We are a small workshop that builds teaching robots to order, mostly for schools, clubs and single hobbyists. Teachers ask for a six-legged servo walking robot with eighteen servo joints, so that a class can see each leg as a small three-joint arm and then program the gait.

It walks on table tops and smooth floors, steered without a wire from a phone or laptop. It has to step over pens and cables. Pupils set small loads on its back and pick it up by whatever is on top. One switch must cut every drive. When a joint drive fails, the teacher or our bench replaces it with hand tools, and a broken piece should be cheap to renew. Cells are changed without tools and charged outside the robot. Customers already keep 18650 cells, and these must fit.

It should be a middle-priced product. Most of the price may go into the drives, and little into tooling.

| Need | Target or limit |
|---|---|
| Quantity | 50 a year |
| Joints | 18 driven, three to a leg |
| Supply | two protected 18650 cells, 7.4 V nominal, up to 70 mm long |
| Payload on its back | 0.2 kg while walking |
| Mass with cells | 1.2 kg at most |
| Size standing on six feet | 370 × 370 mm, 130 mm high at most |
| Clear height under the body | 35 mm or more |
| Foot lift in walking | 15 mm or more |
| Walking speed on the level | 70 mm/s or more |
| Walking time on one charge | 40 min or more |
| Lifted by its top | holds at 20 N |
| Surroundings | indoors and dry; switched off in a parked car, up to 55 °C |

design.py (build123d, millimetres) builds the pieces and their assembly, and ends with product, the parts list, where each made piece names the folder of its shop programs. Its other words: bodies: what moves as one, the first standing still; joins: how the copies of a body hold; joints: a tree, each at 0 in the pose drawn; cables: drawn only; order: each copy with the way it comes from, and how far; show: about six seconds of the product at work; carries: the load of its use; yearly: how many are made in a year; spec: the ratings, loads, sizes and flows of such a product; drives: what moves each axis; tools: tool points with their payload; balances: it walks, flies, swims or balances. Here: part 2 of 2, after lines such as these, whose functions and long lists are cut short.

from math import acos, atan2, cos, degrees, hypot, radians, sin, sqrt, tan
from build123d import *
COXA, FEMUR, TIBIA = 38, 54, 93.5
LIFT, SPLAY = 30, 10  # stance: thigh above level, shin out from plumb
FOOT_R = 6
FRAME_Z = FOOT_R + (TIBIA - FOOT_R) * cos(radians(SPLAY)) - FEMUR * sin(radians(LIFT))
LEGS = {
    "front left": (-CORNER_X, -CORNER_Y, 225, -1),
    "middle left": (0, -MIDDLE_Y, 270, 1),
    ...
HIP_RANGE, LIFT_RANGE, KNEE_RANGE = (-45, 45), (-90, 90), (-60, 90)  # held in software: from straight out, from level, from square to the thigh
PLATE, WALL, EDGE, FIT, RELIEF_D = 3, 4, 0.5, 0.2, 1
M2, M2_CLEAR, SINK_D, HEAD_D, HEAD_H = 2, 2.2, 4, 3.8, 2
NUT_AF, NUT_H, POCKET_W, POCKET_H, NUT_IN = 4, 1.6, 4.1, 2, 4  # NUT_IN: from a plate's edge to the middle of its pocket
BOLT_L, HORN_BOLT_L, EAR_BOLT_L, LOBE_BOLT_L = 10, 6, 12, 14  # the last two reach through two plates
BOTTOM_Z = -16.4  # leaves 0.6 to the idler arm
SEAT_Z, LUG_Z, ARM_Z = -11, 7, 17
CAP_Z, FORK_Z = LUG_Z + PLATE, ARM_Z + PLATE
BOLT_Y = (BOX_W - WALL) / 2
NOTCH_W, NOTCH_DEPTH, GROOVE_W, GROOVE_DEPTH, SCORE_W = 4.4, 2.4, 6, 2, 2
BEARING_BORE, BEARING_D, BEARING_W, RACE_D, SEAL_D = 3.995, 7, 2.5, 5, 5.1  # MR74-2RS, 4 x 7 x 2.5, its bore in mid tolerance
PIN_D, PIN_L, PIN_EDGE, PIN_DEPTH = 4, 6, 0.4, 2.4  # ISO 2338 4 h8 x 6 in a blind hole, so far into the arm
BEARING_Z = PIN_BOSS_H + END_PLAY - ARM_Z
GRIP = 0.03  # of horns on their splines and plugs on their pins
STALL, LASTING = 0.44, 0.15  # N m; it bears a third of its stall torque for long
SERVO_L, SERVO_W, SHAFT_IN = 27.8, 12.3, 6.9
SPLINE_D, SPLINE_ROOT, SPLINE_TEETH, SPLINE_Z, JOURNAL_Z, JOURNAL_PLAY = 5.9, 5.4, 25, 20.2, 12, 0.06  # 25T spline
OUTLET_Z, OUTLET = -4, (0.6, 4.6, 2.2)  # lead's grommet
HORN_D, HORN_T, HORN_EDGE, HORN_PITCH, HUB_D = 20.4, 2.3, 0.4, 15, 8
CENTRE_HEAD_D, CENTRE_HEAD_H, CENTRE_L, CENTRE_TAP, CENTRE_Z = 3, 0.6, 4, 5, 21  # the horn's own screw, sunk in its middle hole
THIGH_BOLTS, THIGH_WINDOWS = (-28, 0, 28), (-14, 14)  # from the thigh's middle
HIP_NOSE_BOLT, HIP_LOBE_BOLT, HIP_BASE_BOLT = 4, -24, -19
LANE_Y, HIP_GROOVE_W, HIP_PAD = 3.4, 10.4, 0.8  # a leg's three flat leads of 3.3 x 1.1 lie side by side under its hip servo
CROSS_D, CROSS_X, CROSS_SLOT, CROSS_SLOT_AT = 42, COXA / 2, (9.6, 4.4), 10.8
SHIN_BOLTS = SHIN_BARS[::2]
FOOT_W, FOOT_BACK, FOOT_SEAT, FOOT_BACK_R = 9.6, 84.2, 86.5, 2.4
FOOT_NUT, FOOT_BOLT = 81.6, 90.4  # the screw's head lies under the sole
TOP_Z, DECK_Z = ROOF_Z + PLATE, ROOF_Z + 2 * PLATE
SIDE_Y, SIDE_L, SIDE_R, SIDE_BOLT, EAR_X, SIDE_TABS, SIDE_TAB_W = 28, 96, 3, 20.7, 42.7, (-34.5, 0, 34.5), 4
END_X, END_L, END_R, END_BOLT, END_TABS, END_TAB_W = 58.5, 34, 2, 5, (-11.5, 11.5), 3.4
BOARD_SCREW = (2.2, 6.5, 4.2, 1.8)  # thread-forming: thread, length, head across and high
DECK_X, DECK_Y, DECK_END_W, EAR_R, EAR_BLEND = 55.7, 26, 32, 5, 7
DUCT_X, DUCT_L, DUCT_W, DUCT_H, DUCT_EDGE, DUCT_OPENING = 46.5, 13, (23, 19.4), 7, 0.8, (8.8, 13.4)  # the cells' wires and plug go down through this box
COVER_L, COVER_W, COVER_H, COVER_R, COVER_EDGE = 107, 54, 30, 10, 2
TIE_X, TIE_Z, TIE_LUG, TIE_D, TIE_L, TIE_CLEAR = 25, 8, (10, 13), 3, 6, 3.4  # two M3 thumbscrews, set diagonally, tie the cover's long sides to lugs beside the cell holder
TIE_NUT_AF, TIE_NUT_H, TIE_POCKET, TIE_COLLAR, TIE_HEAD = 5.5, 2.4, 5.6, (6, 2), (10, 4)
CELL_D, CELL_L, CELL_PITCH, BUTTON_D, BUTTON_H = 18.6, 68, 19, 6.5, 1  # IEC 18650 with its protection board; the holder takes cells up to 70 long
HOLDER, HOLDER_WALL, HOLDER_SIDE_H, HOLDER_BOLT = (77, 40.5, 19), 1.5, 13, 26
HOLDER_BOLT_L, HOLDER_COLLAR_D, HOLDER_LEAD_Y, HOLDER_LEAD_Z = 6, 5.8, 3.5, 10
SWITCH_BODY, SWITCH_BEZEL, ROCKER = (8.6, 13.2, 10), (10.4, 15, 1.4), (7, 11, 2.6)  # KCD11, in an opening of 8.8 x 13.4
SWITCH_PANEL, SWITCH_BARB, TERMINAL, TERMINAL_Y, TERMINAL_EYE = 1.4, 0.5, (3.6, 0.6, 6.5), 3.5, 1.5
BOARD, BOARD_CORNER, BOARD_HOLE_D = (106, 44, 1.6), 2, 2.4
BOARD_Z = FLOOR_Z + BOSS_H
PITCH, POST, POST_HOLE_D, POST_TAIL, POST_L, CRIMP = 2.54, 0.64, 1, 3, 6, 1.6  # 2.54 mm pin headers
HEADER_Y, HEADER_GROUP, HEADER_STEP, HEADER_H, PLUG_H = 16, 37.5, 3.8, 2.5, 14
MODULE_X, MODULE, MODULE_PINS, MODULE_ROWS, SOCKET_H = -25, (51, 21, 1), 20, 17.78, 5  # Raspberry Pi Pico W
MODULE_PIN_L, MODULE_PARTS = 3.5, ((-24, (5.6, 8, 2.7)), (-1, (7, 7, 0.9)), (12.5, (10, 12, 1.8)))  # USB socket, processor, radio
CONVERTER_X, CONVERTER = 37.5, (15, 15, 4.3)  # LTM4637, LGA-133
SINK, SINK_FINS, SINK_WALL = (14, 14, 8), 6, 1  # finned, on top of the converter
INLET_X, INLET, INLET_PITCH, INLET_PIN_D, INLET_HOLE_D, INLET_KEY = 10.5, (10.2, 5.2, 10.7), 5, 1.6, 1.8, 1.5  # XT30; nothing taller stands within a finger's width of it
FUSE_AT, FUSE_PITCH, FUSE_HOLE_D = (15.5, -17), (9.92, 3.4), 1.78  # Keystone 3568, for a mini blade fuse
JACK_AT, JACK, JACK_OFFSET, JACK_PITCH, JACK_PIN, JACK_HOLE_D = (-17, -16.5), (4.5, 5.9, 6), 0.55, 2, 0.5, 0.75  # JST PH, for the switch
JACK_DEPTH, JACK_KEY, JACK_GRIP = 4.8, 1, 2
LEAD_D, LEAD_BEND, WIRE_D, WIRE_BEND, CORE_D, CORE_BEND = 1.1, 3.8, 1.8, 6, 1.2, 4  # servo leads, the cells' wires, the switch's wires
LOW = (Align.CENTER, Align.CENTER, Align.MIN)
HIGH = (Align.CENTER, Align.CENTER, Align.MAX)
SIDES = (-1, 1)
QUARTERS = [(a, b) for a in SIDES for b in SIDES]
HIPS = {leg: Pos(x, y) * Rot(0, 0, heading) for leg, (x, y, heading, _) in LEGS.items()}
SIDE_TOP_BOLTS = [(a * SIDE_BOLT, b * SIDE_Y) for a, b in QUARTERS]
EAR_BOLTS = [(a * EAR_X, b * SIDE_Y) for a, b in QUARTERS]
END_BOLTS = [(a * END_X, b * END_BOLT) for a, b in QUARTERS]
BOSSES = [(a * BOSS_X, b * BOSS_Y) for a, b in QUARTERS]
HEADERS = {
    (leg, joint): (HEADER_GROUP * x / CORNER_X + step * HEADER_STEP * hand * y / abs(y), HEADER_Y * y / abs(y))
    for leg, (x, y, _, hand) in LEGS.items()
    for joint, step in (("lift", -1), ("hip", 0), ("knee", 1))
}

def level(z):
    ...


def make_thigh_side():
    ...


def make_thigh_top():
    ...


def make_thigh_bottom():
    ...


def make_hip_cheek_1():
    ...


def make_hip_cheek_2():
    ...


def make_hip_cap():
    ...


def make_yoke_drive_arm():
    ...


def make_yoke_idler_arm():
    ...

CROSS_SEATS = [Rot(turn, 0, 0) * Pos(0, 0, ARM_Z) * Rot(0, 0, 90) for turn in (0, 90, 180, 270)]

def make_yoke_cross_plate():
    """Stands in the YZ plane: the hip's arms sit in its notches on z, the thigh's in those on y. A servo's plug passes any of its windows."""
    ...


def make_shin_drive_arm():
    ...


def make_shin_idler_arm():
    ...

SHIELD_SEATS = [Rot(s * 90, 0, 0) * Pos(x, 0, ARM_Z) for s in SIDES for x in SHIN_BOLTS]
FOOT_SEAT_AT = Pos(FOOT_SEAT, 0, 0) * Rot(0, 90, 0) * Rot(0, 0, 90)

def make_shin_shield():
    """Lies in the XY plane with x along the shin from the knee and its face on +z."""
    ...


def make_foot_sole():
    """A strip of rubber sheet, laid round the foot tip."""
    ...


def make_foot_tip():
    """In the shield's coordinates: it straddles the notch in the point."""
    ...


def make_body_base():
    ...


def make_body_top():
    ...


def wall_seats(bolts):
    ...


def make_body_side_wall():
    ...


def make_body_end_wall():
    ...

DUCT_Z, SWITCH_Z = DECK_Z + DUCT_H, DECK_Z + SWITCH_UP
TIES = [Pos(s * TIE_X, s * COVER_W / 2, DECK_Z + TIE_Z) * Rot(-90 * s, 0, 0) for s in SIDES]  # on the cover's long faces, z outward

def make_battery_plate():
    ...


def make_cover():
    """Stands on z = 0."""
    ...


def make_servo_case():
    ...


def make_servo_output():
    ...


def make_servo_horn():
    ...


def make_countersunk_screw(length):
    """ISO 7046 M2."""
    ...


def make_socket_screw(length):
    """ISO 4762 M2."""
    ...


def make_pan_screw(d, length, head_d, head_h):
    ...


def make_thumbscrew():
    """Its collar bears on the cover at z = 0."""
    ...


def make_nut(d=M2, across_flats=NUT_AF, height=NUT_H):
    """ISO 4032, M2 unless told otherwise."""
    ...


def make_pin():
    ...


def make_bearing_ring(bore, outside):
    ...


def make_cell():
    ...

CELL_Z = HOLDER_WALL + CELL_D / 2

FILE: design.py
def make_cell_holder():
    length, width, height = HOLDER
    inside = length - 2 * HOLDER_WALL
    with BuildPart() as holder:
        Box(*HOLDER, align=LOW)
        with Locations((0, 0, HOLDER_WALL)):
            Box(inside, CELL_PITCH + CELL_D, height, align=LOW, mode=Mode.SUBTRACT)
        with Locations((0, 0, HOLDER_SIDE_H)):  # the sides are cut down for the fingers
            Box(inside / 2, width, height, align=LOW, mode=Mode.SUBTRACT)
        with Locations(*[Pos(a * (inside + CELL_L) / 4, b * CELL_PITCH / 2, CELL_Z) * Rot(0, 90, 0) for a, b in QUARTERS]):  # sprung contacts
            Cylinder(BUTTON_D / 2, (inside - CELL_L) / 2)
        with BuildSketch(level(HOLDER_WALL)):  # collars keep the screws' heads off the cells
            with GridLocations(2 * HOLDER_BOLT, 0, 2, 1):
                Circle(HOLDER_COLLAR_D / 2)
                Circle(HEAD_D / 2 + FIT, mode=Mode.SUBTRACT)
        extrude(amount=HEAD_H + FIT)
        with GridLocations(2 * HOLDER_BOLT, 0, 2, 1):
            Hole(M2_CLEAR / 2)
    return holder.part


def make_rocker_switch():
    """Panel face at z = 0."""
    with BuildPart() as switch:
        Box(*SWITCH_BODY, align=HIGH)
        Box(*SWITCH_BEZEL, align=LOW)
        with BuildSketch(Plane.YZ):
            half, rim = ROCKER[1] / 2, SWITCH_BEZEL[2]
            Polygon((-half, rim), (half, rim), (half, rim + ROCKER[2]), (0, rim + ROCKER[2] / 3), (-half, rim + EDGE), align=None)
        extrude(amount=ROCKER[0] / 2, both=True)
        with BuildSketch(Plane.YZ):  # spring clips
            side = SWITCH_BODY[1] / 2
            half = [(side, -SWITCH_BODY[2] / 2), (side + SWITCH_BARB, -SWITCH_PANEL - SWITCH_BARB + FIT / 2), (side, -SWITCH_PANEL + FIT / 2)]
            Polygon(*half, *[(-y, z) for y, z in half[::-1]], align=None)
        extrude(amount=SWITCH_BODY[0] / 4, both=True)
        with Locations(*[(0, s * TERMINAL_Y, -SWITCH_BODY[2]) for s in SIDES]):
            Box(*TERMINAL, align=HIGH)
    return switch.part


HEADER_POSTS = [(0, k * PITCH) for k in (-1, 0, 1)]
MODULE_POSTS = [((k - (MODULE_PINS - 1) / 2) * PITCH, 0) for k in range(MODULE_PINS)]
INLET_POSTS = [(s * INLET_PITCH / 2, 0) for s in SIDES]
INLET_PLACE = Pos(INLET_X, 0) * Rot(0, 0, -90)  # plus toward the fuse
JACK_POSTS = [(0, s * JACK_PITCH / 2) for s in SIDES]
FUSE_POSTS = [(a * FUSE_PITCH[0] / 2, b * FUSE_PITCH[1] / 2) for a, b in QUARTERS]


def make_carrier_board():
    with BuildPart() as board:
        with BuildSketch() as plan:
            Rectangle(*BOARD[:2])
            chamfer(plan.vertices(), BOARD_CORNER)
            with Locations(*BOSSES):
                Circle(BOARD_HOLE_D / 2, mode=Mode.SUBTRACT)
            for places, posts, d in (
                (HEADERS.values(), HEADER_POSTS, POST_HOLE_D),
                ([(MODULE_X, s * MODULE_ROWS / 2) for s in SIDES], MODULE_POSTS, POST_HOLE_D),
                ([JACK_AT], JACK_POSTS, JACK_HOLE_D),
                ([INLET_PLACE], INLET_POSTS, INLET_HOLE_D),
                ([FUSE_AT], FUSE_POSTS, FUSE_HOLE_D),
            ):
                with Locations(*places), Locations(*posts):
                    Circle(d / 2, mode=Mode.SUBTRACT)
        extrude(amount=BOARD[2])
    return board.part


def make_servo_header():
    with BuildPart() as header:
        Box(PITCH, 3 * PITCH, HEADER_H, align=LOW)
        with Locations(*[(x, y, -POST_TAIL) for x, y in HEADER_POSTS]):
            Box(POST, POST, POST_TAIL + HEADER_H + POST_L, align=LOW)
    return header.part


def make_servo_plug():
    with BuildPart() as plug:
        Box(PITCH, 3 * PITCH, PLUG_H, align=LOW)
        chamfer(plug.edges().filter_by(Axis.Z).group_by(Axis.X)[-1], EDGE)  # polarising bevels
        with Locations(*HEADER_POSTS):
            Box(POST - GRIP, POST - GRIP, POST_L, align=LOW, mode=Mode.SUBTRACT)
        with Locations(*[(x, y, POST_L) for x, y in HEADER_POSTS]):  # the wires reach down to their crimps
            Box(CRIMP, CRIMP, PLUG_H, align=LOW, mode=Mode.SUBTRACT)
    return plug.part


def make_module_socket():
    with BuildPart() as socket:
        Box(MODULE_PINS * PITCH, PITCH, SOCKET_H, align=LOW)
        with Locations(*MODULE_POSTS):
            Box(POST, POST, POST_TAIL, align=HIGH)
        with Locations(*[(x, y, SOCKET_H) for x, y in MODULE_POSTS]):
            Box(POST - GRIP, POST - GRIP, MODULE_PIN_L + EDGE, align=HIGH, mode=Mode.SUBTRACT)
    return socket.part


def make_wifi_module():
    """Its pin strips stand on z = 0; USB at -x, the radio's can at +x."""
    with BuildPart() as module:
        with Locations((0, 0, HEADER_H)):
            Box(*MODULE, align=LOW)
        with GridLocations(0, MODULE_ROWS, 1, 2):
            Box(MODULE_PINS * PITCH, PITCH, HEADER_H, align=LOW)
            with Locations(*MODULE_POSTS):
                Box(POST, POST, MODULE_PIN_L, align=HIGH)
        for x, size in MODULE_PARTS:
            with Locations((x, 0, HEADER_H + MODULE[2])):
                Box(*size, align=LOW)
    return module.part


def make_converter():
    with BuildPart() as converter:
        Box(*CONVERTER, align=LOW)
    return converter.part


def make_heat_sink():
    length, width, height = SINK
    with BuildPart() as sink:
        Box(length, width, SINK_WALL, align=LOW)
        with GridLocations((length - SINK_WALL) / (SINK_FINS - 1), 0, SINK_FINS, 1):
            Box(SINK_WALL, width, height, align=LOW)
    return sink.part


def inlet_outline(wall):
    """The XT30's keyed outline, so far inside its shell."""
    with BuildSketch() as plan:
        Rectangle(INLET[0] - 2 * wall, INLET[1] - 2 * wall)
        chamfer(plan.vertices().group_by(Axis.X)[0], INLET_KEY - wall)
    return plan.sketch


def make_power_inlet():
    with BuildPart() as inlet:
        extrude(inlet_outline(0), INLET[2])
        with BuildSketch(level(INLET[2])):
            add(inlet_outline(EDGE))
        extrude(amount=-POST_L, mode=Mode.SUBTRACT)
        with Locations(*INLET_POSTS):
            Cylinder(INLET_PIN_D / 2, POST_TAIL, align=HIGH)
    return inlet.part


def make_power_plug():
    """Its shoulder at z = 0."""
    with BuildPart() as plug:
        extrude(inlet_outline(0), HEADER_H + PLUG_H - INLET[2])
        extrude(inlet_outline(EDGE - GRIP / 2), EDGE - POST_L)
    return plug.part


def jack_outline(wall):
    """The JST PH's outline about its pins, so far inside its shell; from there a key runs out through the shell."""
    with BuildSketch() as plan:
        with Locations((JACK_OFFSET, 0)):
            Rectangle(JACK[0] - 2 * wall, JACK[1] - 2 * wall)
            Rectangle(JACK[0] / 2, JACK_KEY, align=(Align.MAX, Align.CENTER))
    return plan.sketch


def make_switch_socket():
    with BuildPart() as socket:
        extrude(jack_outline(0), JACK[2])
        with BuildSketch(level(JACK[2])):
            add(jack_outline(EDGE))
        extrude(amount=-JACK_DEPTH, mode=Mode.SUBTRACT)
        with Locations(*JACK_POSTS):
            Box(JACK_PIN, JACK_PIN, POST_TAIL, align=HIGH)
    return socket.part


def make_switch_plug():
    """Its shoulder at z = 0."""
    with BuildPart() as plug:
        extrude(jack_outline(0), JACK_GRIP)
        extrude(jack_outline(EDGE - GRIP / 2), FIT - JACK_DEPTH)
    return plug.part


# ---------------------------------------------------------------- places, bodies and order of assembly

places, bodies, joins = {}, {"frame": []}, []
FRAME = Pos(0, 0, FRAME_Z)
OVER = Rot(180, 0, 0)
X, Y, Z = (1, 0, 0), (0, 1, 0), (0, 0, 1)
DOWN = (0, 0, -1)


def copy(piece, body, place):
    places.setdefault(piece, []).append(place)
    name = f"{piece}-{len(places[piece])}"
    bodies.setdefault(body, []).append(name)
    return name


def point(place, *at):
    return [round(v, 3) for v in (place * Pos(*at)).position]


def way(place, direction):
    return [round(v, 6) for v in (place * Pos(*direction)).position - place.position]


def put(copies, place=FRAME, direction=Z, travel=15):
    return {"put": [copies] if isinstance(copies, str) else list(copies), "from": way(place, direction), "travel": travel}


def first(name):
    return {"put": [name]}


def group(name, steps, place=FRAME, direction=Z, travel=15):
    return [{"group": name, "steps": steps}, put("@" + name, place, direction, travel)]


def captive_nuts(body, seats, nut_in=NUT_IN):
    """Nuts for screws that enter a plate's edge at these seats; each bears on the side of its pocket that faces the head."""
    return [copy("Nut", body, s * Pos(0, 0, POCKET_H / 2 - nut_in - NUT_H) * Rot(0, 0, 90)) for s in seats]


def plate_with_nuts(piece, body, place, seats, face=Y):
    return [first(copy(piece, body, place)), put(captive_nuts(body, [place * s for s in seats]), place, face, 8)]


def screws(piece, body, place, spots, z, flip=False):
    """Screws whose heads bear at the height z of a place, from above or, flipped, from below."""
    names = [copy(piece, body, place * Pos(x, y, z) * (OVER if flip else Pos())) for x, y in spots]
    return put(names, place, DOWN if flip else Z, 16)


def servo(fixed, moving, joint):
    return [copy("Servo case", fixed, joint), copy("Servo output", moving, joint)]


def bearing(fixed, moving, joint, plate):
    at = joint * Pos(0, 0, BEARING_Z)
    rings = [copy("Bearing outer ring", fixed, at), copy("Bearing inner ring", moving, at)]
    joins.append([rings[0], plate, "press"])
    return rings


def drive_arm(piece, body, place, output):
    """An arm with its horn, screwed together aside."""
    arm, horn = copy(piece, body, place), copy("Servo horn", body, place)
    joins.append([horn, output, "press"])  # pushed on by hand: the spline carries the torque and the centre screw keeps it on
    spots = [(s * HORN_PITCH / 2, 0) for s in SIDES]
    nuts = [copy("Nut", body, place * Pos(x, y, ARM_Z) * Rot(0, 0, 30)) for x, y in spots]
    return [first(arm), put(nuts, place, DOWN, 5), put(horn, place, Z, 6), screws("Horn screw", body, place, spots, FORK_Z + HORN_T)]


def idler_arm(piece, body, place, inner_ring):
    """An arm with its pin pressed in."""
    arm, pin = copy(piece, body, place * OVER), copy("Pin", body, place * Pos(0, 0, -ARM_Z - PIN_DEPTH))
    joins.append([pin, arm, "press"])
    joins.append([pin, inner_ring, "press"])  # 0.008 tight at most, which takes 200 N: an anvil backs the ring and spares the balls
    return [first(arm), put(pin, place, Z, 5)]


def box_seats(y, tops, bottoms):
    return [Pos(x, y, LUG_Z) for x in tops] + [Pos(x, y, SEAT_Z) * OVER for x in bottoms]


def leg_frames(leg):
    """Hip, lift and knee as the servos lie: x along the link that they carry, z toward the horn."""
    hand = LEGS[leg][3]
    hip = FRAME * HIPS[leg]
    lift = hip * Pos(COXA, 0, 0) * Rot(0, -LIFT, 0)
    knee = lift * Pos(FEMUR, 0, 0) * Rot(0, LIFT + 90 - SPLAY, 0)
    sideways = Rot(-90 * hand, 0, 0)
    return hip, hip * Pos(COXA, 0, 0) * sideways * Rot(0, 0, 180), lift * sideways, knee * sideways, knee


order, leg_order, joints, drives = [], [], [], []
base = copy("Body base", "frame", FRAME)
order.append(first(base))

for leg in LEGS:
    hip, fork, thigh_at, knee, shield_at = leg_frames(leg)
    yoke, thigh, shin = (f"{leg} {link}" for link in ("yoke", "thigh", "shin"))
    middle = thigh_at * Pos(FEMUR / 2, 0, 0)

    # Hip arm
    hip_rings = bearing("frame", yoke, hip, base)
    order.append(put(hip_rings, hip, DOWN, 5))
    for piece, s in (("Hip cheek 1", -1), ("Hip cheek 2", 1)):
        seats = box_seats(s * BOLT_Y, (HIP_NOSE_BOLT, HIP_LOBE_BOLT), (HIP_NOSE_BOLT, HIP_BASE_BOLT))
        order += group(f"{leg} {piece.lower()}", plate_with_nuts(piece, "frame", hip, seats, (0, s, 0)), hip, Z, 20)
    order.append(screws("Frame screw", "frame", hip, [(x, s * BOLT_Y) for x in (HIP_NOSE_BOLT, HIP_BASE_BOLT) for s in SIDES], BOTTOM_Z + NOTCH_DEPTH, True))
    hip_servo = servo("frame", yoke, hip)

    # Thigh
    bottom = copy("Thigh bottom", thigh, middle)
    lift_rings, knee_rings = bearing(thigh, yoke, thigh_at, bottom), bearing(thigh, shin, knee, bottom)
    steps = [first(bottom), put(lift_rings, middle, DOWN, 5), put(knee_rings, middle, DOWN, 5)]
    for number, turn in ((1, 0), (2, 180)):
        side = plate_with_nuts("Thigh side", thigh, middle * Rot(0, 0, turn), box_seats(-BOLT_Y, THIGH_BOLTS, THIGH_BOLTS), (0, -1, 0))
        steps += group(f"{thigh} side {number}", side, middle, Z, 20)
    spots = [(x, s * BOLT_Y) for x in THIGH_BOLTS for s in SIDES]
    lift_servo = [copy("Servo case", thigh, thigh_at * Rot(0, 0, 180)), copy("Servo output", yoke, fork)]
    knee_servo = [copy("Servo case", thigh, thigh_at * Pos(FEMUR, 0, 0)), copy("Servo output", shin, knee)]
    steps.append(screws("Frame screw", thigh, middle, spots, BOTTOM_Z + NOTCH_DEPTH, True))
    # The idler arms are pressed in while the box is empty: a 5 mm anvil comes down between the sides and through the hole behind each bearing
    # onto its inner ring, and a 0.6 mm feeler between arm and box sets the depth.
    steps += group(f"{leg} lift idler arm", idler_arm("Yoke idler arm", yoke, fork, lift_rings[1]), fork, DOWN, 10)
    steps += group(f"{leg} knee idler arm", idler_arm("Shin idler arm", shin, knee, knee_rings[1]), knee, DOWN, 10)
    steps += [put(lift_servo, middle, Z, 22), put(knee_servo, middle, Z, 22)]
    steps += [put(copy("Thigh top", thigh, middle), middle, Z, 16), screws("Frame screw", thigh, middle, spots, CAP_Z)]

    # Forks: the plate goes across the idler arm, and the drive arm closes the fork on the spline.
    # Before the cross plate goes on, each of the thigh's two plugs is passed through an upper window of its own.
    cross = plate_with_nuts("Yoke cross plate", yoke, hip * Pos(CROSS_X, 0, 0), CROSS_SEATS, X)
    foot, sole = copy("Foot tip", shin, shield_at), copy("Foot sole", shin, shield_at * Pos(TIBIA - FOOT_R, 0, 0))
    joins.append([sole, foot, "glue"])
    shield = plate_with_nuts("Shin shield", shin, shield_at, SHIELD_SEATS, Z)
    shield += [put(captive_nuts(shin, [shield_at * FOOT_SEAT_AT], FOOT_SEAT - FOOT_NUT), shield_at, Z, 8), put(foot, shield_at, X, 12)]
    shield += [screws("Countersunk screw", shin, shield_at * FOOT_SEAT_AT, [(0, 0)], FOOT_BOLT - FOOT_SEAT), put(sole, shield_at, X, 8)]
    for joint, link, body, at, output, across, spots in (
        ("lift", "Yoke", yoke, fork, lift_servo[1], cross, [(CROSS_X, 0)]),
        ("knee", "Shin", shin, knee, knee_servo[1], shield, [(x, 0) for x in SHIN_BOLTS]),
    ):
        steps += group(f"{leg} {joint} plate", across, at, Z, 45)
        steps.append(screws("Countersunk screw", body, at, spots, -FORK_Z, True))
        steps += group(f"{leg} {joint} drive arm", drive_arm(f"{link} drive arm", body, at, output), at, Z, 10)
        steps.append(screws("Countersunk screw", body, at, spots, FORK_Z))
        steps.append(screws("Horn centre screw", body, at, [(0, 0)], CENTRE_Z))
    steps += group(f"{leg} hip idler arm", idler_arm("Yoke idler arm", yoke, hip, hip_rings[1]), hip, DOWN, 10)
    steps.append(screws("Countersunk screw", yoke, hip, [(CROSS_X, 0)], -FORK_Z, True))

    # The leg is pressed up into the hip's bearing against the same anvil, and lies on a stand. Its leads and the hip's own are laid into the open groove,
    # with their plugs through the frame's port; then the hip servo is set on them, and the drive arm closes the fork.
    leg_order += group(f"{leg} leg", steps, hip, DOWN, 45)
    leg_order += [put(hip_servo, hip, Z, 35), put(copy("Hip cap", "frame", hip), hip, Z, 16)]
    leg_order.append(screws("Frame screw", "frame", hip, [(HIP_NOSE_BOLT, s * BOLT_Y) for s in SIDES], CAP_Z))
    leg_order += group(f"{leg} hip drive arm", drive_arm("Yoke drive arm", yoke, hip, hip_servo[1]), hip, Z, 10)
    leg_order.append(screws("Countersunk screw", yoke, hip, [(CROSS_X, 0)], FORK_Z))
    leg_order.append(screws("Horn centre screw", yoke, hip, [(0, 0)], CENTRE_Z))

    # Lift and knee count positive upward. A servo of this class turns 60 degrees in 0.13 s.
    folded = SPLAY - LIFT
    for joint, carrier, moves, at, axis, limits, drawn, motor in (
        ("hip", "frame", yoke, hip, Z, HIP_RANGE, 0, hip_servo),
        ("lift", yoke, thigh, thigh_at, way(hip, (0, -1, 0)), LIFT_RANGE, LIFT, lift_servo),
        ("knee", thigh, shin, knee, way(hip, (0, -1, 0)), KNEE_RANGE, folded, knee_servo),
    ):
        joints.append({"name": f"{leg} {joint}", "type": "hinge", "on": carrier, "moves": moves, "at": point(at, 0, 0, 0), "axis": axis, "range": [v - drawn for v in limits]})
        drives.append({"joint": f"{leg} {joint}", "by": motor, "rated": LASTING, "peak": STALL, "speed": 460, "brake": False})

# Walls
for s in SIDES:
    for piece, at, bolts in (
        ("Body side wall", FRAME * Pos(0, s * SIDE_Y), (SIDE_BOLT, EAR_X)),
        ("Body end wall", FRAME * Pos(s * END_X, 0) * Rot(0, 0, 90), (END_BOLT,)),
    ):
        order += group(f"{piece.lower()} {(s + 3) // 2}", plate_with_nuts(piece, "frame", at, wall_seats(bolts)), FRAME, Z, 40)
order.append(screws("Frame screw", "frame", FRAME, SIDE_TOP_BOLTS + EAR_BOLTS + END_BOLTS, BOTTOM_Z, True))

# Carrier board
ON_BOARD = FRAME * Pos(0, 0, BOARD_Z + BOARD[2])
board = copy("Carrier board", "frame", FRAME * Pos(0, 0, BOARD_Z))
headers = [copy("Servo header", "frame", ON_BOARD * Pos(*at)) for at in HEADERS.values()]
sockets = [copy("Module socket", "frame", ON_BOARD * Pos(MODULE_X, s * MODULE_ROWS / 2)) for s in SIDES]
converter = copy("Converter", "frame", ON_BOARD * Pos(CONVERTER_X, 0))
sink = copy("Heat sink", "frame", ON_BOARD * Pos(CONVERTER_X, 0, CONVERTER[2]))
inlet = copy("Power inlet", "frame", ON_BOARD * INLET_PLACE)
jack = copy("Switch socket", "frame", ON_BOARD * Pos(*JACK_AT))
module = copy("Wi-Fi module", "frame", ON_BOARD * Pos(MODULE_X, 0, SOCKET_H) * Rot(0, 0, 180))  # its aerial at the board's front edge, ahead of the cells
plugs = [copy("Servo plug", "frame", ON_BOARD * Pos(*at, HEADER_H)) for at in HEADERS.values()]
power_plug = copy("Power plug", "frame", ON_BOARD * INLET_PLACE * Pos(0, 0, INLET[2]))
switch_plug = copy("Switch plug", "frame", ON_BOARD * Pos(*JACK_AT, JACK[2]))
soldered = [*headers, *sockets, converter, inlet, jack]
joins += [[part, board, "solder"] for part in soldered] + [[sink, converter, "glue"]]  # the sink comes with its thermal tape
joins += [[plug, socket, "press"] for plug, socket in (*zip(plugs, headers), *((module, s) for s in sockets), (power_plug, inlet), (switch_plug, jack))]  # sprung contacts
order += group("controller", [first(board), put(soldered), put(sink), put(module)], FRAME, Z, 40)
order.append(screws("Board screw", "frame", FRAME, BOSSES, BOARD_Z + BOARD[2]))
order += leg_order
order.append(put(plugs, FRAME, Z, 25))

# Top
order.append(put(copy("Body top", "frame", FRAME)))
order.append(screws("Frame screw", "frame", FRAME, SIDE_TOP_BOLTS + END_BOLTS, TOP_Z))
order.append(screws("Lobe screw", "frame", FRAME, [point(hip, HIP_LOBE_BOLT, s * BOLT_Y)[:2] for hip in HIPS.values() for s in SIDES], TOP_Z))
order.append(put([power_plug, switch_plug], FRAME, Z, 25))  # they hang on the battery plate's service loops, which let that plate be held clear of the hatch

# Battery plate and cover
deck, holder = copy("Battery plate", "frame", FRAME), copy("Cell holder", "frame", FRAME * Pos(0, 0, DECK_Z))
switch = copy("Rocker switch", "frame", FRAME * Pos(-DECK_X, 0, SWITCH_Z) * Rot(0, -90, 0))
spots = [(s * HOLDER_BOLT, 0) for s in SIDES]
steps = [first(deck), put([copy("Nut", "frame", FRAME * Pos(x, y, TOP_Z)) for x, y in spots], FRAME, DOWN, 5)]
steps += [put(copy("Thumbscrew nut", "frame", FRAME * tie * Pos(0, 0, -TIE_L)), FRAME * tie, DOWN, 6) for tie in TIES]  # the holder then keeps them in their pockets
steps.append(put(holder))
steps += [screws("Holder screw", "frame", FRAME, spots, DECK_Z + HOLDER_WALL), put(switch, FRAME, (-1, 0, 0), 20)]
order += group("battery", steps, FRAME, Z, 20)
order.append(screws("Ear screw", "frame", FRAME, EAR_BOLTS, DECK_Z))
cells = [copy("Cell", "frame", FRAME * Pos(-s * CELL_L / 2, s * CELL_PITCH / 2, DECK_Z + CELL_Z) * Rot(0, s * 90, 0)) for s in SIDES]
cover = copy("Cover", "frame", FRAME * Pos(0, 0, DECK_Z))
joins += [[switch, deck, "snap"], [cover, deck, "snap"], *[[cell, holder, "clamp"] for cell in cells]]  # the holder's sprung contacts grip the cells
order += [put(cells, FRAME, Z, 25), put(cover, FRAME, Z, 30)]
order += [put(copy("Thumbscrew", "frame", FRAME * tie), FRAME * tie, Z, 10) for tie in TIES]

# Rails: 7.4 V from two protected cells in series, over 18 AWG wire, the XT30, a 15 A blade fuse and two pairs of MOSFETs back to back, to the converter:
# 3.3 A in walking, which the cells keep up for 45 minutes, and 13 A with every servo stalled. The MOSFETs block cells that are put in backwards.
# The rocker is the stop: over two 26 AWG wires and the JST plug it carries 3 mA to their gates, and opening it, or a broken wire, cuts every drive.
# 5 V, 20 A from the converter to the eighteen headers, through a 3 A resettable fuse for each leg. The converter sheds the servos when the cells sag to 5.9 V,
# and a latch on its RUN pin keeps it off after that, and at switch-on, until the Wi-Fi module starts it over GP3; GP2 reads its power-good output.
# The module reads the cells on ADC0: it warns at 6.5 V, sits the robot down and stops the converter at 6.2 V, and starts it again only on command and above 7 V.
# 5 V, 0.2 A from a linear regulator of its own on the cells to the Wi-Fi module, which so stays up; 3.3 V, 20 mA from that module to both PWM drivers.
# Each servo (5 V, 1 A stalled) has its own driver and potentiometer inside, and one flat three-wire 26 AWG lead to its header:
# the left legs to the PCA9685 at 0x40, the right legs to that at 0x41. Both wake with their outputs off, and the module turns them off again when the servo rail drops;
# at each start the legs are woken one by one, at 2.2 A from the cells.
# There are no brakes, fans or other sensors. The cells are charged outside, and the module is lifted out for its first firmware.
# The leads are sold longer than drawn: the rest lies coiled over the middle of the Wi-Fi module, clear of its aerial
PLUG_Z, GROOVE_Z = BOARD_Z + BOARD[2] + HEADER_H + PLUG_H, SEAT_Z - LEAD_D / 2
PORT_RUN_Z, RISER_X, RISE_X = -4.5, -37, (-23, -29)  # where a leg's leads climb out of their groove and enter the frame

# The thigh's leads make a quarter turn in its open end, and lie in a bight inside the yoke. Each rises flat on the cross plate, passes one of its
# upper windows and drops into the hip's open nose. Both are laid with 67 mm free between the lift servo and the hip servo, of which the ends of
# both joints' ranges take 60. The robot sits on its cross plates, and no lead comes as low as they do
TURN_X, BIGHT_X, BIGHT_Y, BIGHT_Z = -10.6, 29.4, 4, -12
PASS_X, PASS_Y, PASS_Z = 22, CROSS_SLOT_AT / sqrt(2), 8.2
DROP_X = PASS_X - 2 * LEAD_BEND


def cable(d, radius, finish, corners):
    """A cable along straight runs between (body, point) corners, bent to a radius."""
    at = [Vector(c[1]) for c in corners]
    runs = [(b - a).normalized() for a, b in zip(at, at[1:])]
    through = [(corners[0][0], at[0], runs[0])]
    for (body, _), corner, before, after in zip(corners[1:], at[1:], runs, runs[1:]):
        setback = radius * tan(radians(before.get_angle(after)) / 2)
        through += [(body, corner - before * setback, before), (body, corner + after * setback, after)]
    through.append((corners[-1][0], at[-1], runs[-1]))
    through = [p for p, q in zip(through, through[1:]) if (p[1] - q[1]).length > 0.5] + through[-1:]
    return {"d": d, "finish": finish, "through": [[body, [round(v, 2) for v in p], [round(v, 3) for v in heading]] for body, p, heading in through]}


def on(body, place, *points):
    return [(body, point(place, *p)) for p in points]


def under_servo(body, joint):
    """Out of the grommet and back into the groove under the case."""
    outlet = SHAFT_IN + OUTLET[0]
    return on(body, joint, (outlet, 0, OUTLET_Z), (outlet + LEAD_BEND, 0, OUTLET_Z), (outlet + LEAD_BEND, 0, GROOVE_Z))


def to_plug(leg, joint, lane):
    """Along a lane of the hip's groove, through the port, up inside the frame and over into the plug."""
    x, y, _ = point(HIPS[leg], RISER_X, lane, 0)
    climb = on("frame", FRAME * HIPS[leg], (RISE_X[0], lane, GROOVE_Z), (RISE_X[1], lane, PORT_RUN_Z), (RISER_X, lane, PORT_RUN_Z))
    return climb + on("frame", FRAME, (x, y, PLUG_Z + LEAD_BEND), (*HEADERS[leg, joint], PLUG_Z + LEAD_BEND), (*HEADERS[leg, joint], PLUG_Z - PLUG_H + POST_L))


cables = []
for leg, (*_, hand) in LEGS.items():
    hip, _, thigh_at, _, _ = leg_frames(leg)
    yoke, thigh = f"{leg} yoke", f"{leg} thigh"
    leads = [under_servo("frame", hip) + to_plug(leg, "hip", 0)]
    for joint, start, z, s in (
        ("lift", on(thigh, thigh_at, (-SHAFT_IN - OUTLET[0], 0, OUTLET_Z)), OUTLET_Z, hand),
        ("knee", under_servo(thigh, thigh_at * Pos(FEMUR, 0, 0)), GROOVE_Z, -hand),
    ):
        lead = start + on(thigh, thigh_at, (TURN_X, 0, z)) + on(thigh, hip, (BIGHT_X, (hand * z + s * BIGHT_Y) / 2, BIGHT_Z))
        lead += on(yoke, hip, (PASS_X, s * BIGHT_Y, BIGHT_Z), *[(x, s * PASS_Y, PASS_Z) for x in (PASS_X, DROP_X)])
        leads.append(lead + on("frame", hip, (DROP_X, s * LANE_Y, GROOVE_Z)) + to_plug(leg, joint, s * LANE_Y))
    cables += [cable(LEAD_D, LEAD_BEND, "#3a2c26 plastic", lead) for lead in leads]

# The wires of holder and switch lie in service loops under the battery plate
WIRE_Z, WIRE_LOOP_X, WIRE_LOOP_Y, CORE_Z, CORE_LOOP_X, CORE_LOOP_Y = PLUG_Z + WIRE_BEND, (28, -21), 16, 9.4, 0, -12.5
TERMINAL_X = SWITCH_BODY[2] + TERMINAL[2] - TERMINAL_EYE - DECK_X
for finish, s in (("black rubber", -1), ("red rubber", 1)):
    y, z, lane, pole = s * HOLDER_LEAD_Y, DECK_Z + HOLDER_LEAD_Z, WIRE_LOOP_Y + s * WIRE_D, -s * INLET_PITCH / 2
    out, back = WIRE_LOOP_X[0], WIRE_LOOP_X[1] - s * WIRE_D
    corners = [(HOLDER[0] / 2, y, z), (DUCT_X, y, z), (DUCT_X, y, WIRE_Z), (out, lane, WIRE_Z), (back, lane, WIRE_Z), (back, pole, WIRE_Z), (INLET_X, pole, WIRE_Z), (INLET_X, pole, PLUG_Z)]
    cables.append(cable(WIRE_D, WIRE_BEND, finish, on("frame", FRAME, *corners)))
    y, back, pole = s * TERMINAL_Y, CORE_LOOP_X + s * CORE_D, (JACK_AT[0], JACK_AT[1] - s * JACK_PITCH / 2)
    corners = [(TERMINAL_X, y, SWITCH_Z - TERMINAL[0] / 2), (TERMINAL_X, y, CORE_Z), (back, y, CORE_Z), (back, CORE_LOOP_Y - s * CORE_D, CORE_Z), (*pole, CORE_Z),
               (*pole, BOARD_Z + BOARD[2] + JACK[2] + JACK_GRIP)]
    cables.append(cable(CORE_D, CORE_BEND, finish, on("frame", FRAME, *corners)))

# A tripod gait: three feet carry the body along straight lines while the other three rise, swing forward and step down.
# It walks with its feet drawn in under the knees, and steps from the wide stance into that one two legs at a time.
STRIDE, STEP_LIFT, STEPS = 50, 20, 4
STAND_REACH, WALK_REACH = FEMUR * cos(radians(LIFT)) + (TIBIA - FOOT_R) * sin(radians(SPLAY)), 32  # from the lift axis out to the foot
TRIPODS = (("front left", "rear left", "middle right"), ("front right", "rear right", "middle left"))
PAIRS = (("middle left", "middle right"), ("front left", "rear right"), ("front right", "rear left"))


def foot_at(leg, stance, ahead, up):
    """Joint values that put a foot so far ahead of and above its place in a stance."""
    heading, shank = radians(LEGS[leg][2]), TIBIA - FOOT_R
    out = COXA + stance - ahead * cos(heading)
    across = ahead * sin(heading)
    reach, drop = hypot(out, across) - COXA, FRAME_Z - FOOT_R - up
    span = hypot(reach, drop)
    lift = degrees(acos((FEMUR**2 + span**2 - shank**2) / (2 * FEMUR * span)) - atan2(drop, reach))
    knee = degrees(acos((FEMUR**2 + shank**2 - span**2) / (2 * FEMUR * shank))) - 90
    return {f"{leg} hip": round(degrees(atan2(across, out)), 1), f"{leg} lift": round(lift - LIFT, 1), f"{leg} knee": round(knee + LIFT - SPLAY, 1)}


def gait(swinging, ahead, up):
    move = {}
    for leg in LEGS:
        move.update(foot_at(leg, WALK_REACH, ahead, up) if leg in TRIPODS[swinging] else foot_at(leg, WALK_REACH, -ahead, 0))
    return {"move": move, "seconds": 0.3}


def step_to(stance, pairs):
    return [{"move": foot_at(a, reach, 0, up) | foot_at(b, reach, 0, up), "seconds": 0.2} for a, b in pairs for reach, up in (((STAND_REACH + WALK_REACH) / 2, STEP_LIFT), (stance, 0))]


show = step_to(WALK_REACH, PAIRS)
show += [gait(step % 2, ahead, up) for step in range(STEPS) for ahead, up in ((0, STEP_LIFT), (STRIDE / 2, 0))]
show += [gait(STEPS % 2, 0, STEP_LIFT), gait(STEPS % 2, 0, 0)]
poised = {"move": foot_at("front left", WALK_REACH, 0, STEP_LIFT), "seconds": 0.5}
show += [poised | {"seconds": 0.2}, {"move": {"front left lift": 25, "front left knee": 90}, "seconds": 0.5}, poised, {"move": foot_at("front left", WALK_REACH, 0, 0), "seconds": 0.2}]
show += step_to(STAND_REACH, PAIRS[::-1])


def copies(name, piece):
    return [place * piece for place in places[name]]


if __name__ == "__main__":
    assembly = Compound(children=[
        *copies("Body base", make_body_base()),  # Body base
        *copies("Body side wall", make_body_side_wall()),  # Body side wall
        *copies("Body end wall", make_body_end_wall()),  # Body end wall
        *copies("Body top", make_body_top()),  # Body top
        *copies("Battery plate", make_battery_plate()),  # Battery plate
        *copies("Cover", make_cover()),  # Cover
        *copies("Hip cheek 1", make_hip_cheek_1()),  # Hip cheek 1
        *copies("Hip cheek 2", make_hip_cheek_2()),  # Hip cheek 2
        *copies("Hip cap", make_hip_cap()),  # Hip cap
        *copies("Yoke drive arm", make_yoke_drive_arm()),  # Yoke drive arm
        *copies("Yoke idler arm", make_yoke_idler_arm()),  # Yoke idler arm
        *copies("Yoke cross plate", make_yoke_cross_plate()),  # Yoke cross plate
        *copies("Thigh top", make_thigh_top()),  # Thigh top
        *copies("Thigh bottom", make_thigh_bottom()),  # Thigh bottom
        *copies("Thigh side", make_thigh_side()),  # Thigh side
        *copies("Shin drive arm", make_shin_drive_arm()),  # Shin drive arm
        *copies("Shin idler arm", make_shin_idler_arm()),  # Shin idler arm
        *copies("Shin shield", make_shin_shield()),  # Shin shield
        *copies("Foot tip", make_foot_tip()),  # Foot tip
        *copies("Foot sole", make_foot_sole()),  # Foot sole
        *copies("Carrier board", make_carrier_board()),  # Carrier board
        *copies("Servo case", make_servo_case()),  # Servo case
        *copies("Servo output", make_servo_output()),  # Servo output
        *copies("Servo horn", make_servo_horn()),  # Servo horn
        *copies("Horn centre screw", make_pan_screw(M2, CENTRE_L, CENTRE_HEAD_D, CENTRE_HEAD_H)),  # Horn centre screw
        *copies("Bearing outer ring", make_bearing_ring(SEAL_D, BEARING_D)),  # Bearing outer ring
        *copies("Bearing inner ring", make_bearing_ring(BEARING_BORE, RACE_D)),  # Bearing inner ring
        *copies("Pin", make_pin()),  # Pin
        *copies("Frame screw", make_socket_screw(BOLT_L)),  # Frame screw
        *copies("Horn screw", make_socket_screw(HORN_BOLT_L)),  # Horn screw
        *copies("Holder screw", make_socket_screw(HOLDER_BOLT_L)),  # Holder screw
        *copies("Countersunk screw", make_countersunk_screw(BOLT_L)),  # Countersunk screw
        *copies("Ear screw", make_countersunk_screw(EAR_BOLT_L)),  # Ear screw
        *copies("Lobe screw", make_countersunk_screw(LOBE_BOLT_L)),  # Lobe screw
        *copies("Nut", make_nut()),  # Nut
        *copies("Thumbscrew", make_thumbscrew()),  # Thumbscrew
        *copies("Thumbscrew nut", make_nut(TIE_D, TIE_NUT_AF, TIE_NUT_H)),  # Thumbscrew nut
        *copies("Board screw", make_pan_screw(*BOARD_SCREW)),  # Board screw
        *copies("Servo header", make_servo_header()),  # Servo header
        *copies("Servo plug", make_servo_plug()),  # Servo plug
        *copies("Module socket", make_module_socket()),  # Module socket
        *copies("Wi-Fi module", make_wifi_module()),  # Wi-Fi module
        *copies("Converter", make_converter()),  # Converter
        *copies("Heat sink", make_heat_sink()),  # Heat sink
        *copies("Power inlet", make_power_inlet()),  # Power inlet
        *copies("Power plug", make_power_plug()),  # Power plug
        *copies("Switch socket", make_switch_socket()),  # Switch socket
        *copies("Switch plug", make_switch_plug()),  # Switch plug
        *copies("Cell holder", make_cell_holder()),  # Cell holder
        *copies("Cell", make_cell()),  # Cell
        *copies("Rocker switch", make_rocker_switch()),  # Rocker switch
    ])

PAYLOAD_KG = 0.2
GREY = "#8b8fa6 plastic"
PRINTED = ("Body base", "Body side wall", "Body end wall", "Body top", "Battery plate", "Cover", "Hip cheek 1", "Hip cheek 2", "Hip cap", "Yoke drive arm",
           "Yoke idler arm", "Yoke cross plate", "Thigh top", "Thigh bottom", "Thigh side", "Shin drive arm", "Shin idler arm", "Shin shield", "Foot tip")
SERVO = "digital metal-gear servo, 21 g class, 180 deg, 5 V 1 A, 0.44 N m"
BEARING = "ball bearing MR74-2RS 4x7x2.5"


def thread(male, top, bottom):
    return [{"male": male, "d": M2, "pitch": 0.4, "from": [0, 0, top], "to": [0, 0, bottom]}]


def countersunk(length, finish):
    return {"bought": f"ISO7046 M2x{length} countersunk screw, cross recess", "material": "steel", "finish": finish, "threads": thread(True, (M2 - SINK_D) / 2, -length)}


product = {
    "name": "Hexapod walking robot",
    "yearly": 50,
    "pieces": {
        **{name: {"folder": name.lower().replace(" ", "_"), "material": "PETG", "finish": GREY} for name in PRINTED},
        "Foot sole": {"folder": "foot_sole", "material": "rubber NBR", "finish": "#8b8fa6 rubber"},
        "Carrier board": {"folder": "carrier_board", "material": "FR4", "finish": "green plastic"},
        "Servo case": {"bought": SERVO, "material": "ABS", "finish": "#585858 plastic", "grams": 18.5},
        "Servo output": {"bought": SERVO, "material": "brass", "finish": "brass", "grams": 1.5, "threads": thread(False, SPLINE_Z, SPLINE_Z - CENTRE_TAP)},
        "Servo horn": {"bought": "round servo horn 25T, 20 mm", "material": "acetal (POM)", "finish": "#dcdcdc plastic", "grams": 1},
        "Horn centre screw": {"bought": "M2x4 precision pan head screw, with the servo", "material": "steel", "finish": "zinc steel", "threads": thread(True, 0, -CENTRE_L)},
        "Bearing outer ring": {"bought": BEARING, "material": "steel", "finish": "steel", "grams": 0.2},  # with its balls and seals
        "Bearing inner ring": {"bought": BEARING, "material": "steel", "finish": "steel", "grams": 0.1},
        "Pin": {"bought": f"ISO2338 {PIN_D}x{PIN_L}", "finish": "stainless steel"},
        # The M2 screws have a nylon patch that locks them in their nuts, and are drawn to 0.05 N m.
        "Frame screw": {"bought": f"ISO4762 M2x{BOLT_L}", "material": "steel", "finish": "#2aa5a0 paint"},
        "Horn screw": {"bought": f"ISO4762 M2x{HORN_BOLT_L}", "material": "steel", "finish": "#b5601f paint"},
        "Holder screw": {"bought": f"ISO4762 M2x{HOLDER_BOLT_L}", "material": "steel", "finish": "zinc steel"},
        "Countersunk screw": countersunk(BOLT_L, "#b71c22 paint"),
        "Ear screw": countersunk(EAR_BOLT_L, "#b71c22 paint"),
        "Lobe screw": countersunk(LOBE_BOLT_L, "#3fcc45 paint"),
        "Nut": {"bought": "ISO4032 M2", "material": "steel", "finish": "#9a1c9e paint"},
        "Thumbscrew": {"bought": f"knurled thumbscrew M{TIE_D}x{TIE_L} with collar, head 10 mm", "material": "steel", "finish": "zinc steel",
                       "threads": [{"male": True, "d": TIE_D, "pitch": 0.5, "from": [0, 0, 0], "to": [0, 0, -TIE_L]}]},
        "Thumbscrew nut": {"bought": f"ISO4032 M{TIE_D}", "material": "steel", "finish": "zinc steel"},
        "Board screw": {"bought": f"TAPPING {BOARD_SCREW[0]}x{BOARD_SCREW[1]}"},
        "Servo header": {"bought": "pin header 1x3, 2.54 mm, 3 A", "finish": "black plastic", "grams": 0.2},
        "Servo plug": {"bought": "JR servo plug, 3 poles, 3 A", "finish": "black plastic", "grams": 0.3},
        "Module socket": {"bought": "socket strip 1x20, 2.54 mm, low profile", "finish": "black plastic", "grams": 1.2},
        "Wi-Fi module": {"bought": "Raspberry Pi Pico W with 3.5 mm pins, 5 V 0.5 W", "finish": "green plastic", "grams": 6},
        "Converter": {"bought": "LTM4637 step-down converter module, 4.5 to 20 V in, 5 V 20 A out, with current, heat and low-voltage cut-outs", "finish": "black plastic", "grams": 2.8},
        "Heat sink": {"bought": "stick-on heat sink 14 x 14 x 8", "material": "aluminium 6063-T6", "finish": "aluminium", "grams": 2},
        "Power inlet": {"bought": "XT30UPB-M connector, 15 A", "finish": "yellow plastic", "grams": 1},
        "Power plug": {"bought": "XT30U-F plug, 15 A", "finish": "yellow plastic", "grams": 1},
        "Switch socket": {"bought": "JST B2B-PH-K connector, 2 poles, 2 A", "finish": "white plastic", "grams": 0.1},
        "Switch plug": {"bought": "JST PHR-2 plug, 2 poles, 2 A", "finish": "white plastic", "grams": 0.1},
        "Cell holder": {"bought": "clip holder for two 18650 cells in series, with 18 AWG leads", "finish": "black plastic", "grams": 16},
        "Cell": {"bought": "18650 lithium-ion cell 3.7 V 2600 mAh, high-drain, with a 15 A protection board", "finish": "blue plastic", "grams": 47},
        "Rocker switch": {"bought": "rocker switch KCD11, 10 x 15, single pole, 3 A", "finish": "black plastic", "grams": 2.5},
    },
    "bodies": bodies,
    "joins": joins,
    "joints": joints,
    "drives": drives,
    "tools": [{"on": cover, "at": point(FRAME, 0, 0, DECK_Z + COVER_H), "payload_kg": PAYLOAD_KG}],
    "carries": [{"on": [cover], "newtons": round(9.81 * PAYLOAD_KG)}],
    "balances": True,
    "cables": cables,
    "order": order,
    "show": show,
    "spec": {
        "grams": 1050,
        "volts": 7.4,
        "loads": [{"joint": f"middle left {joint}", "newton_metres": STALL} for joint in ("hip", "lift", "knee")],
    },
}
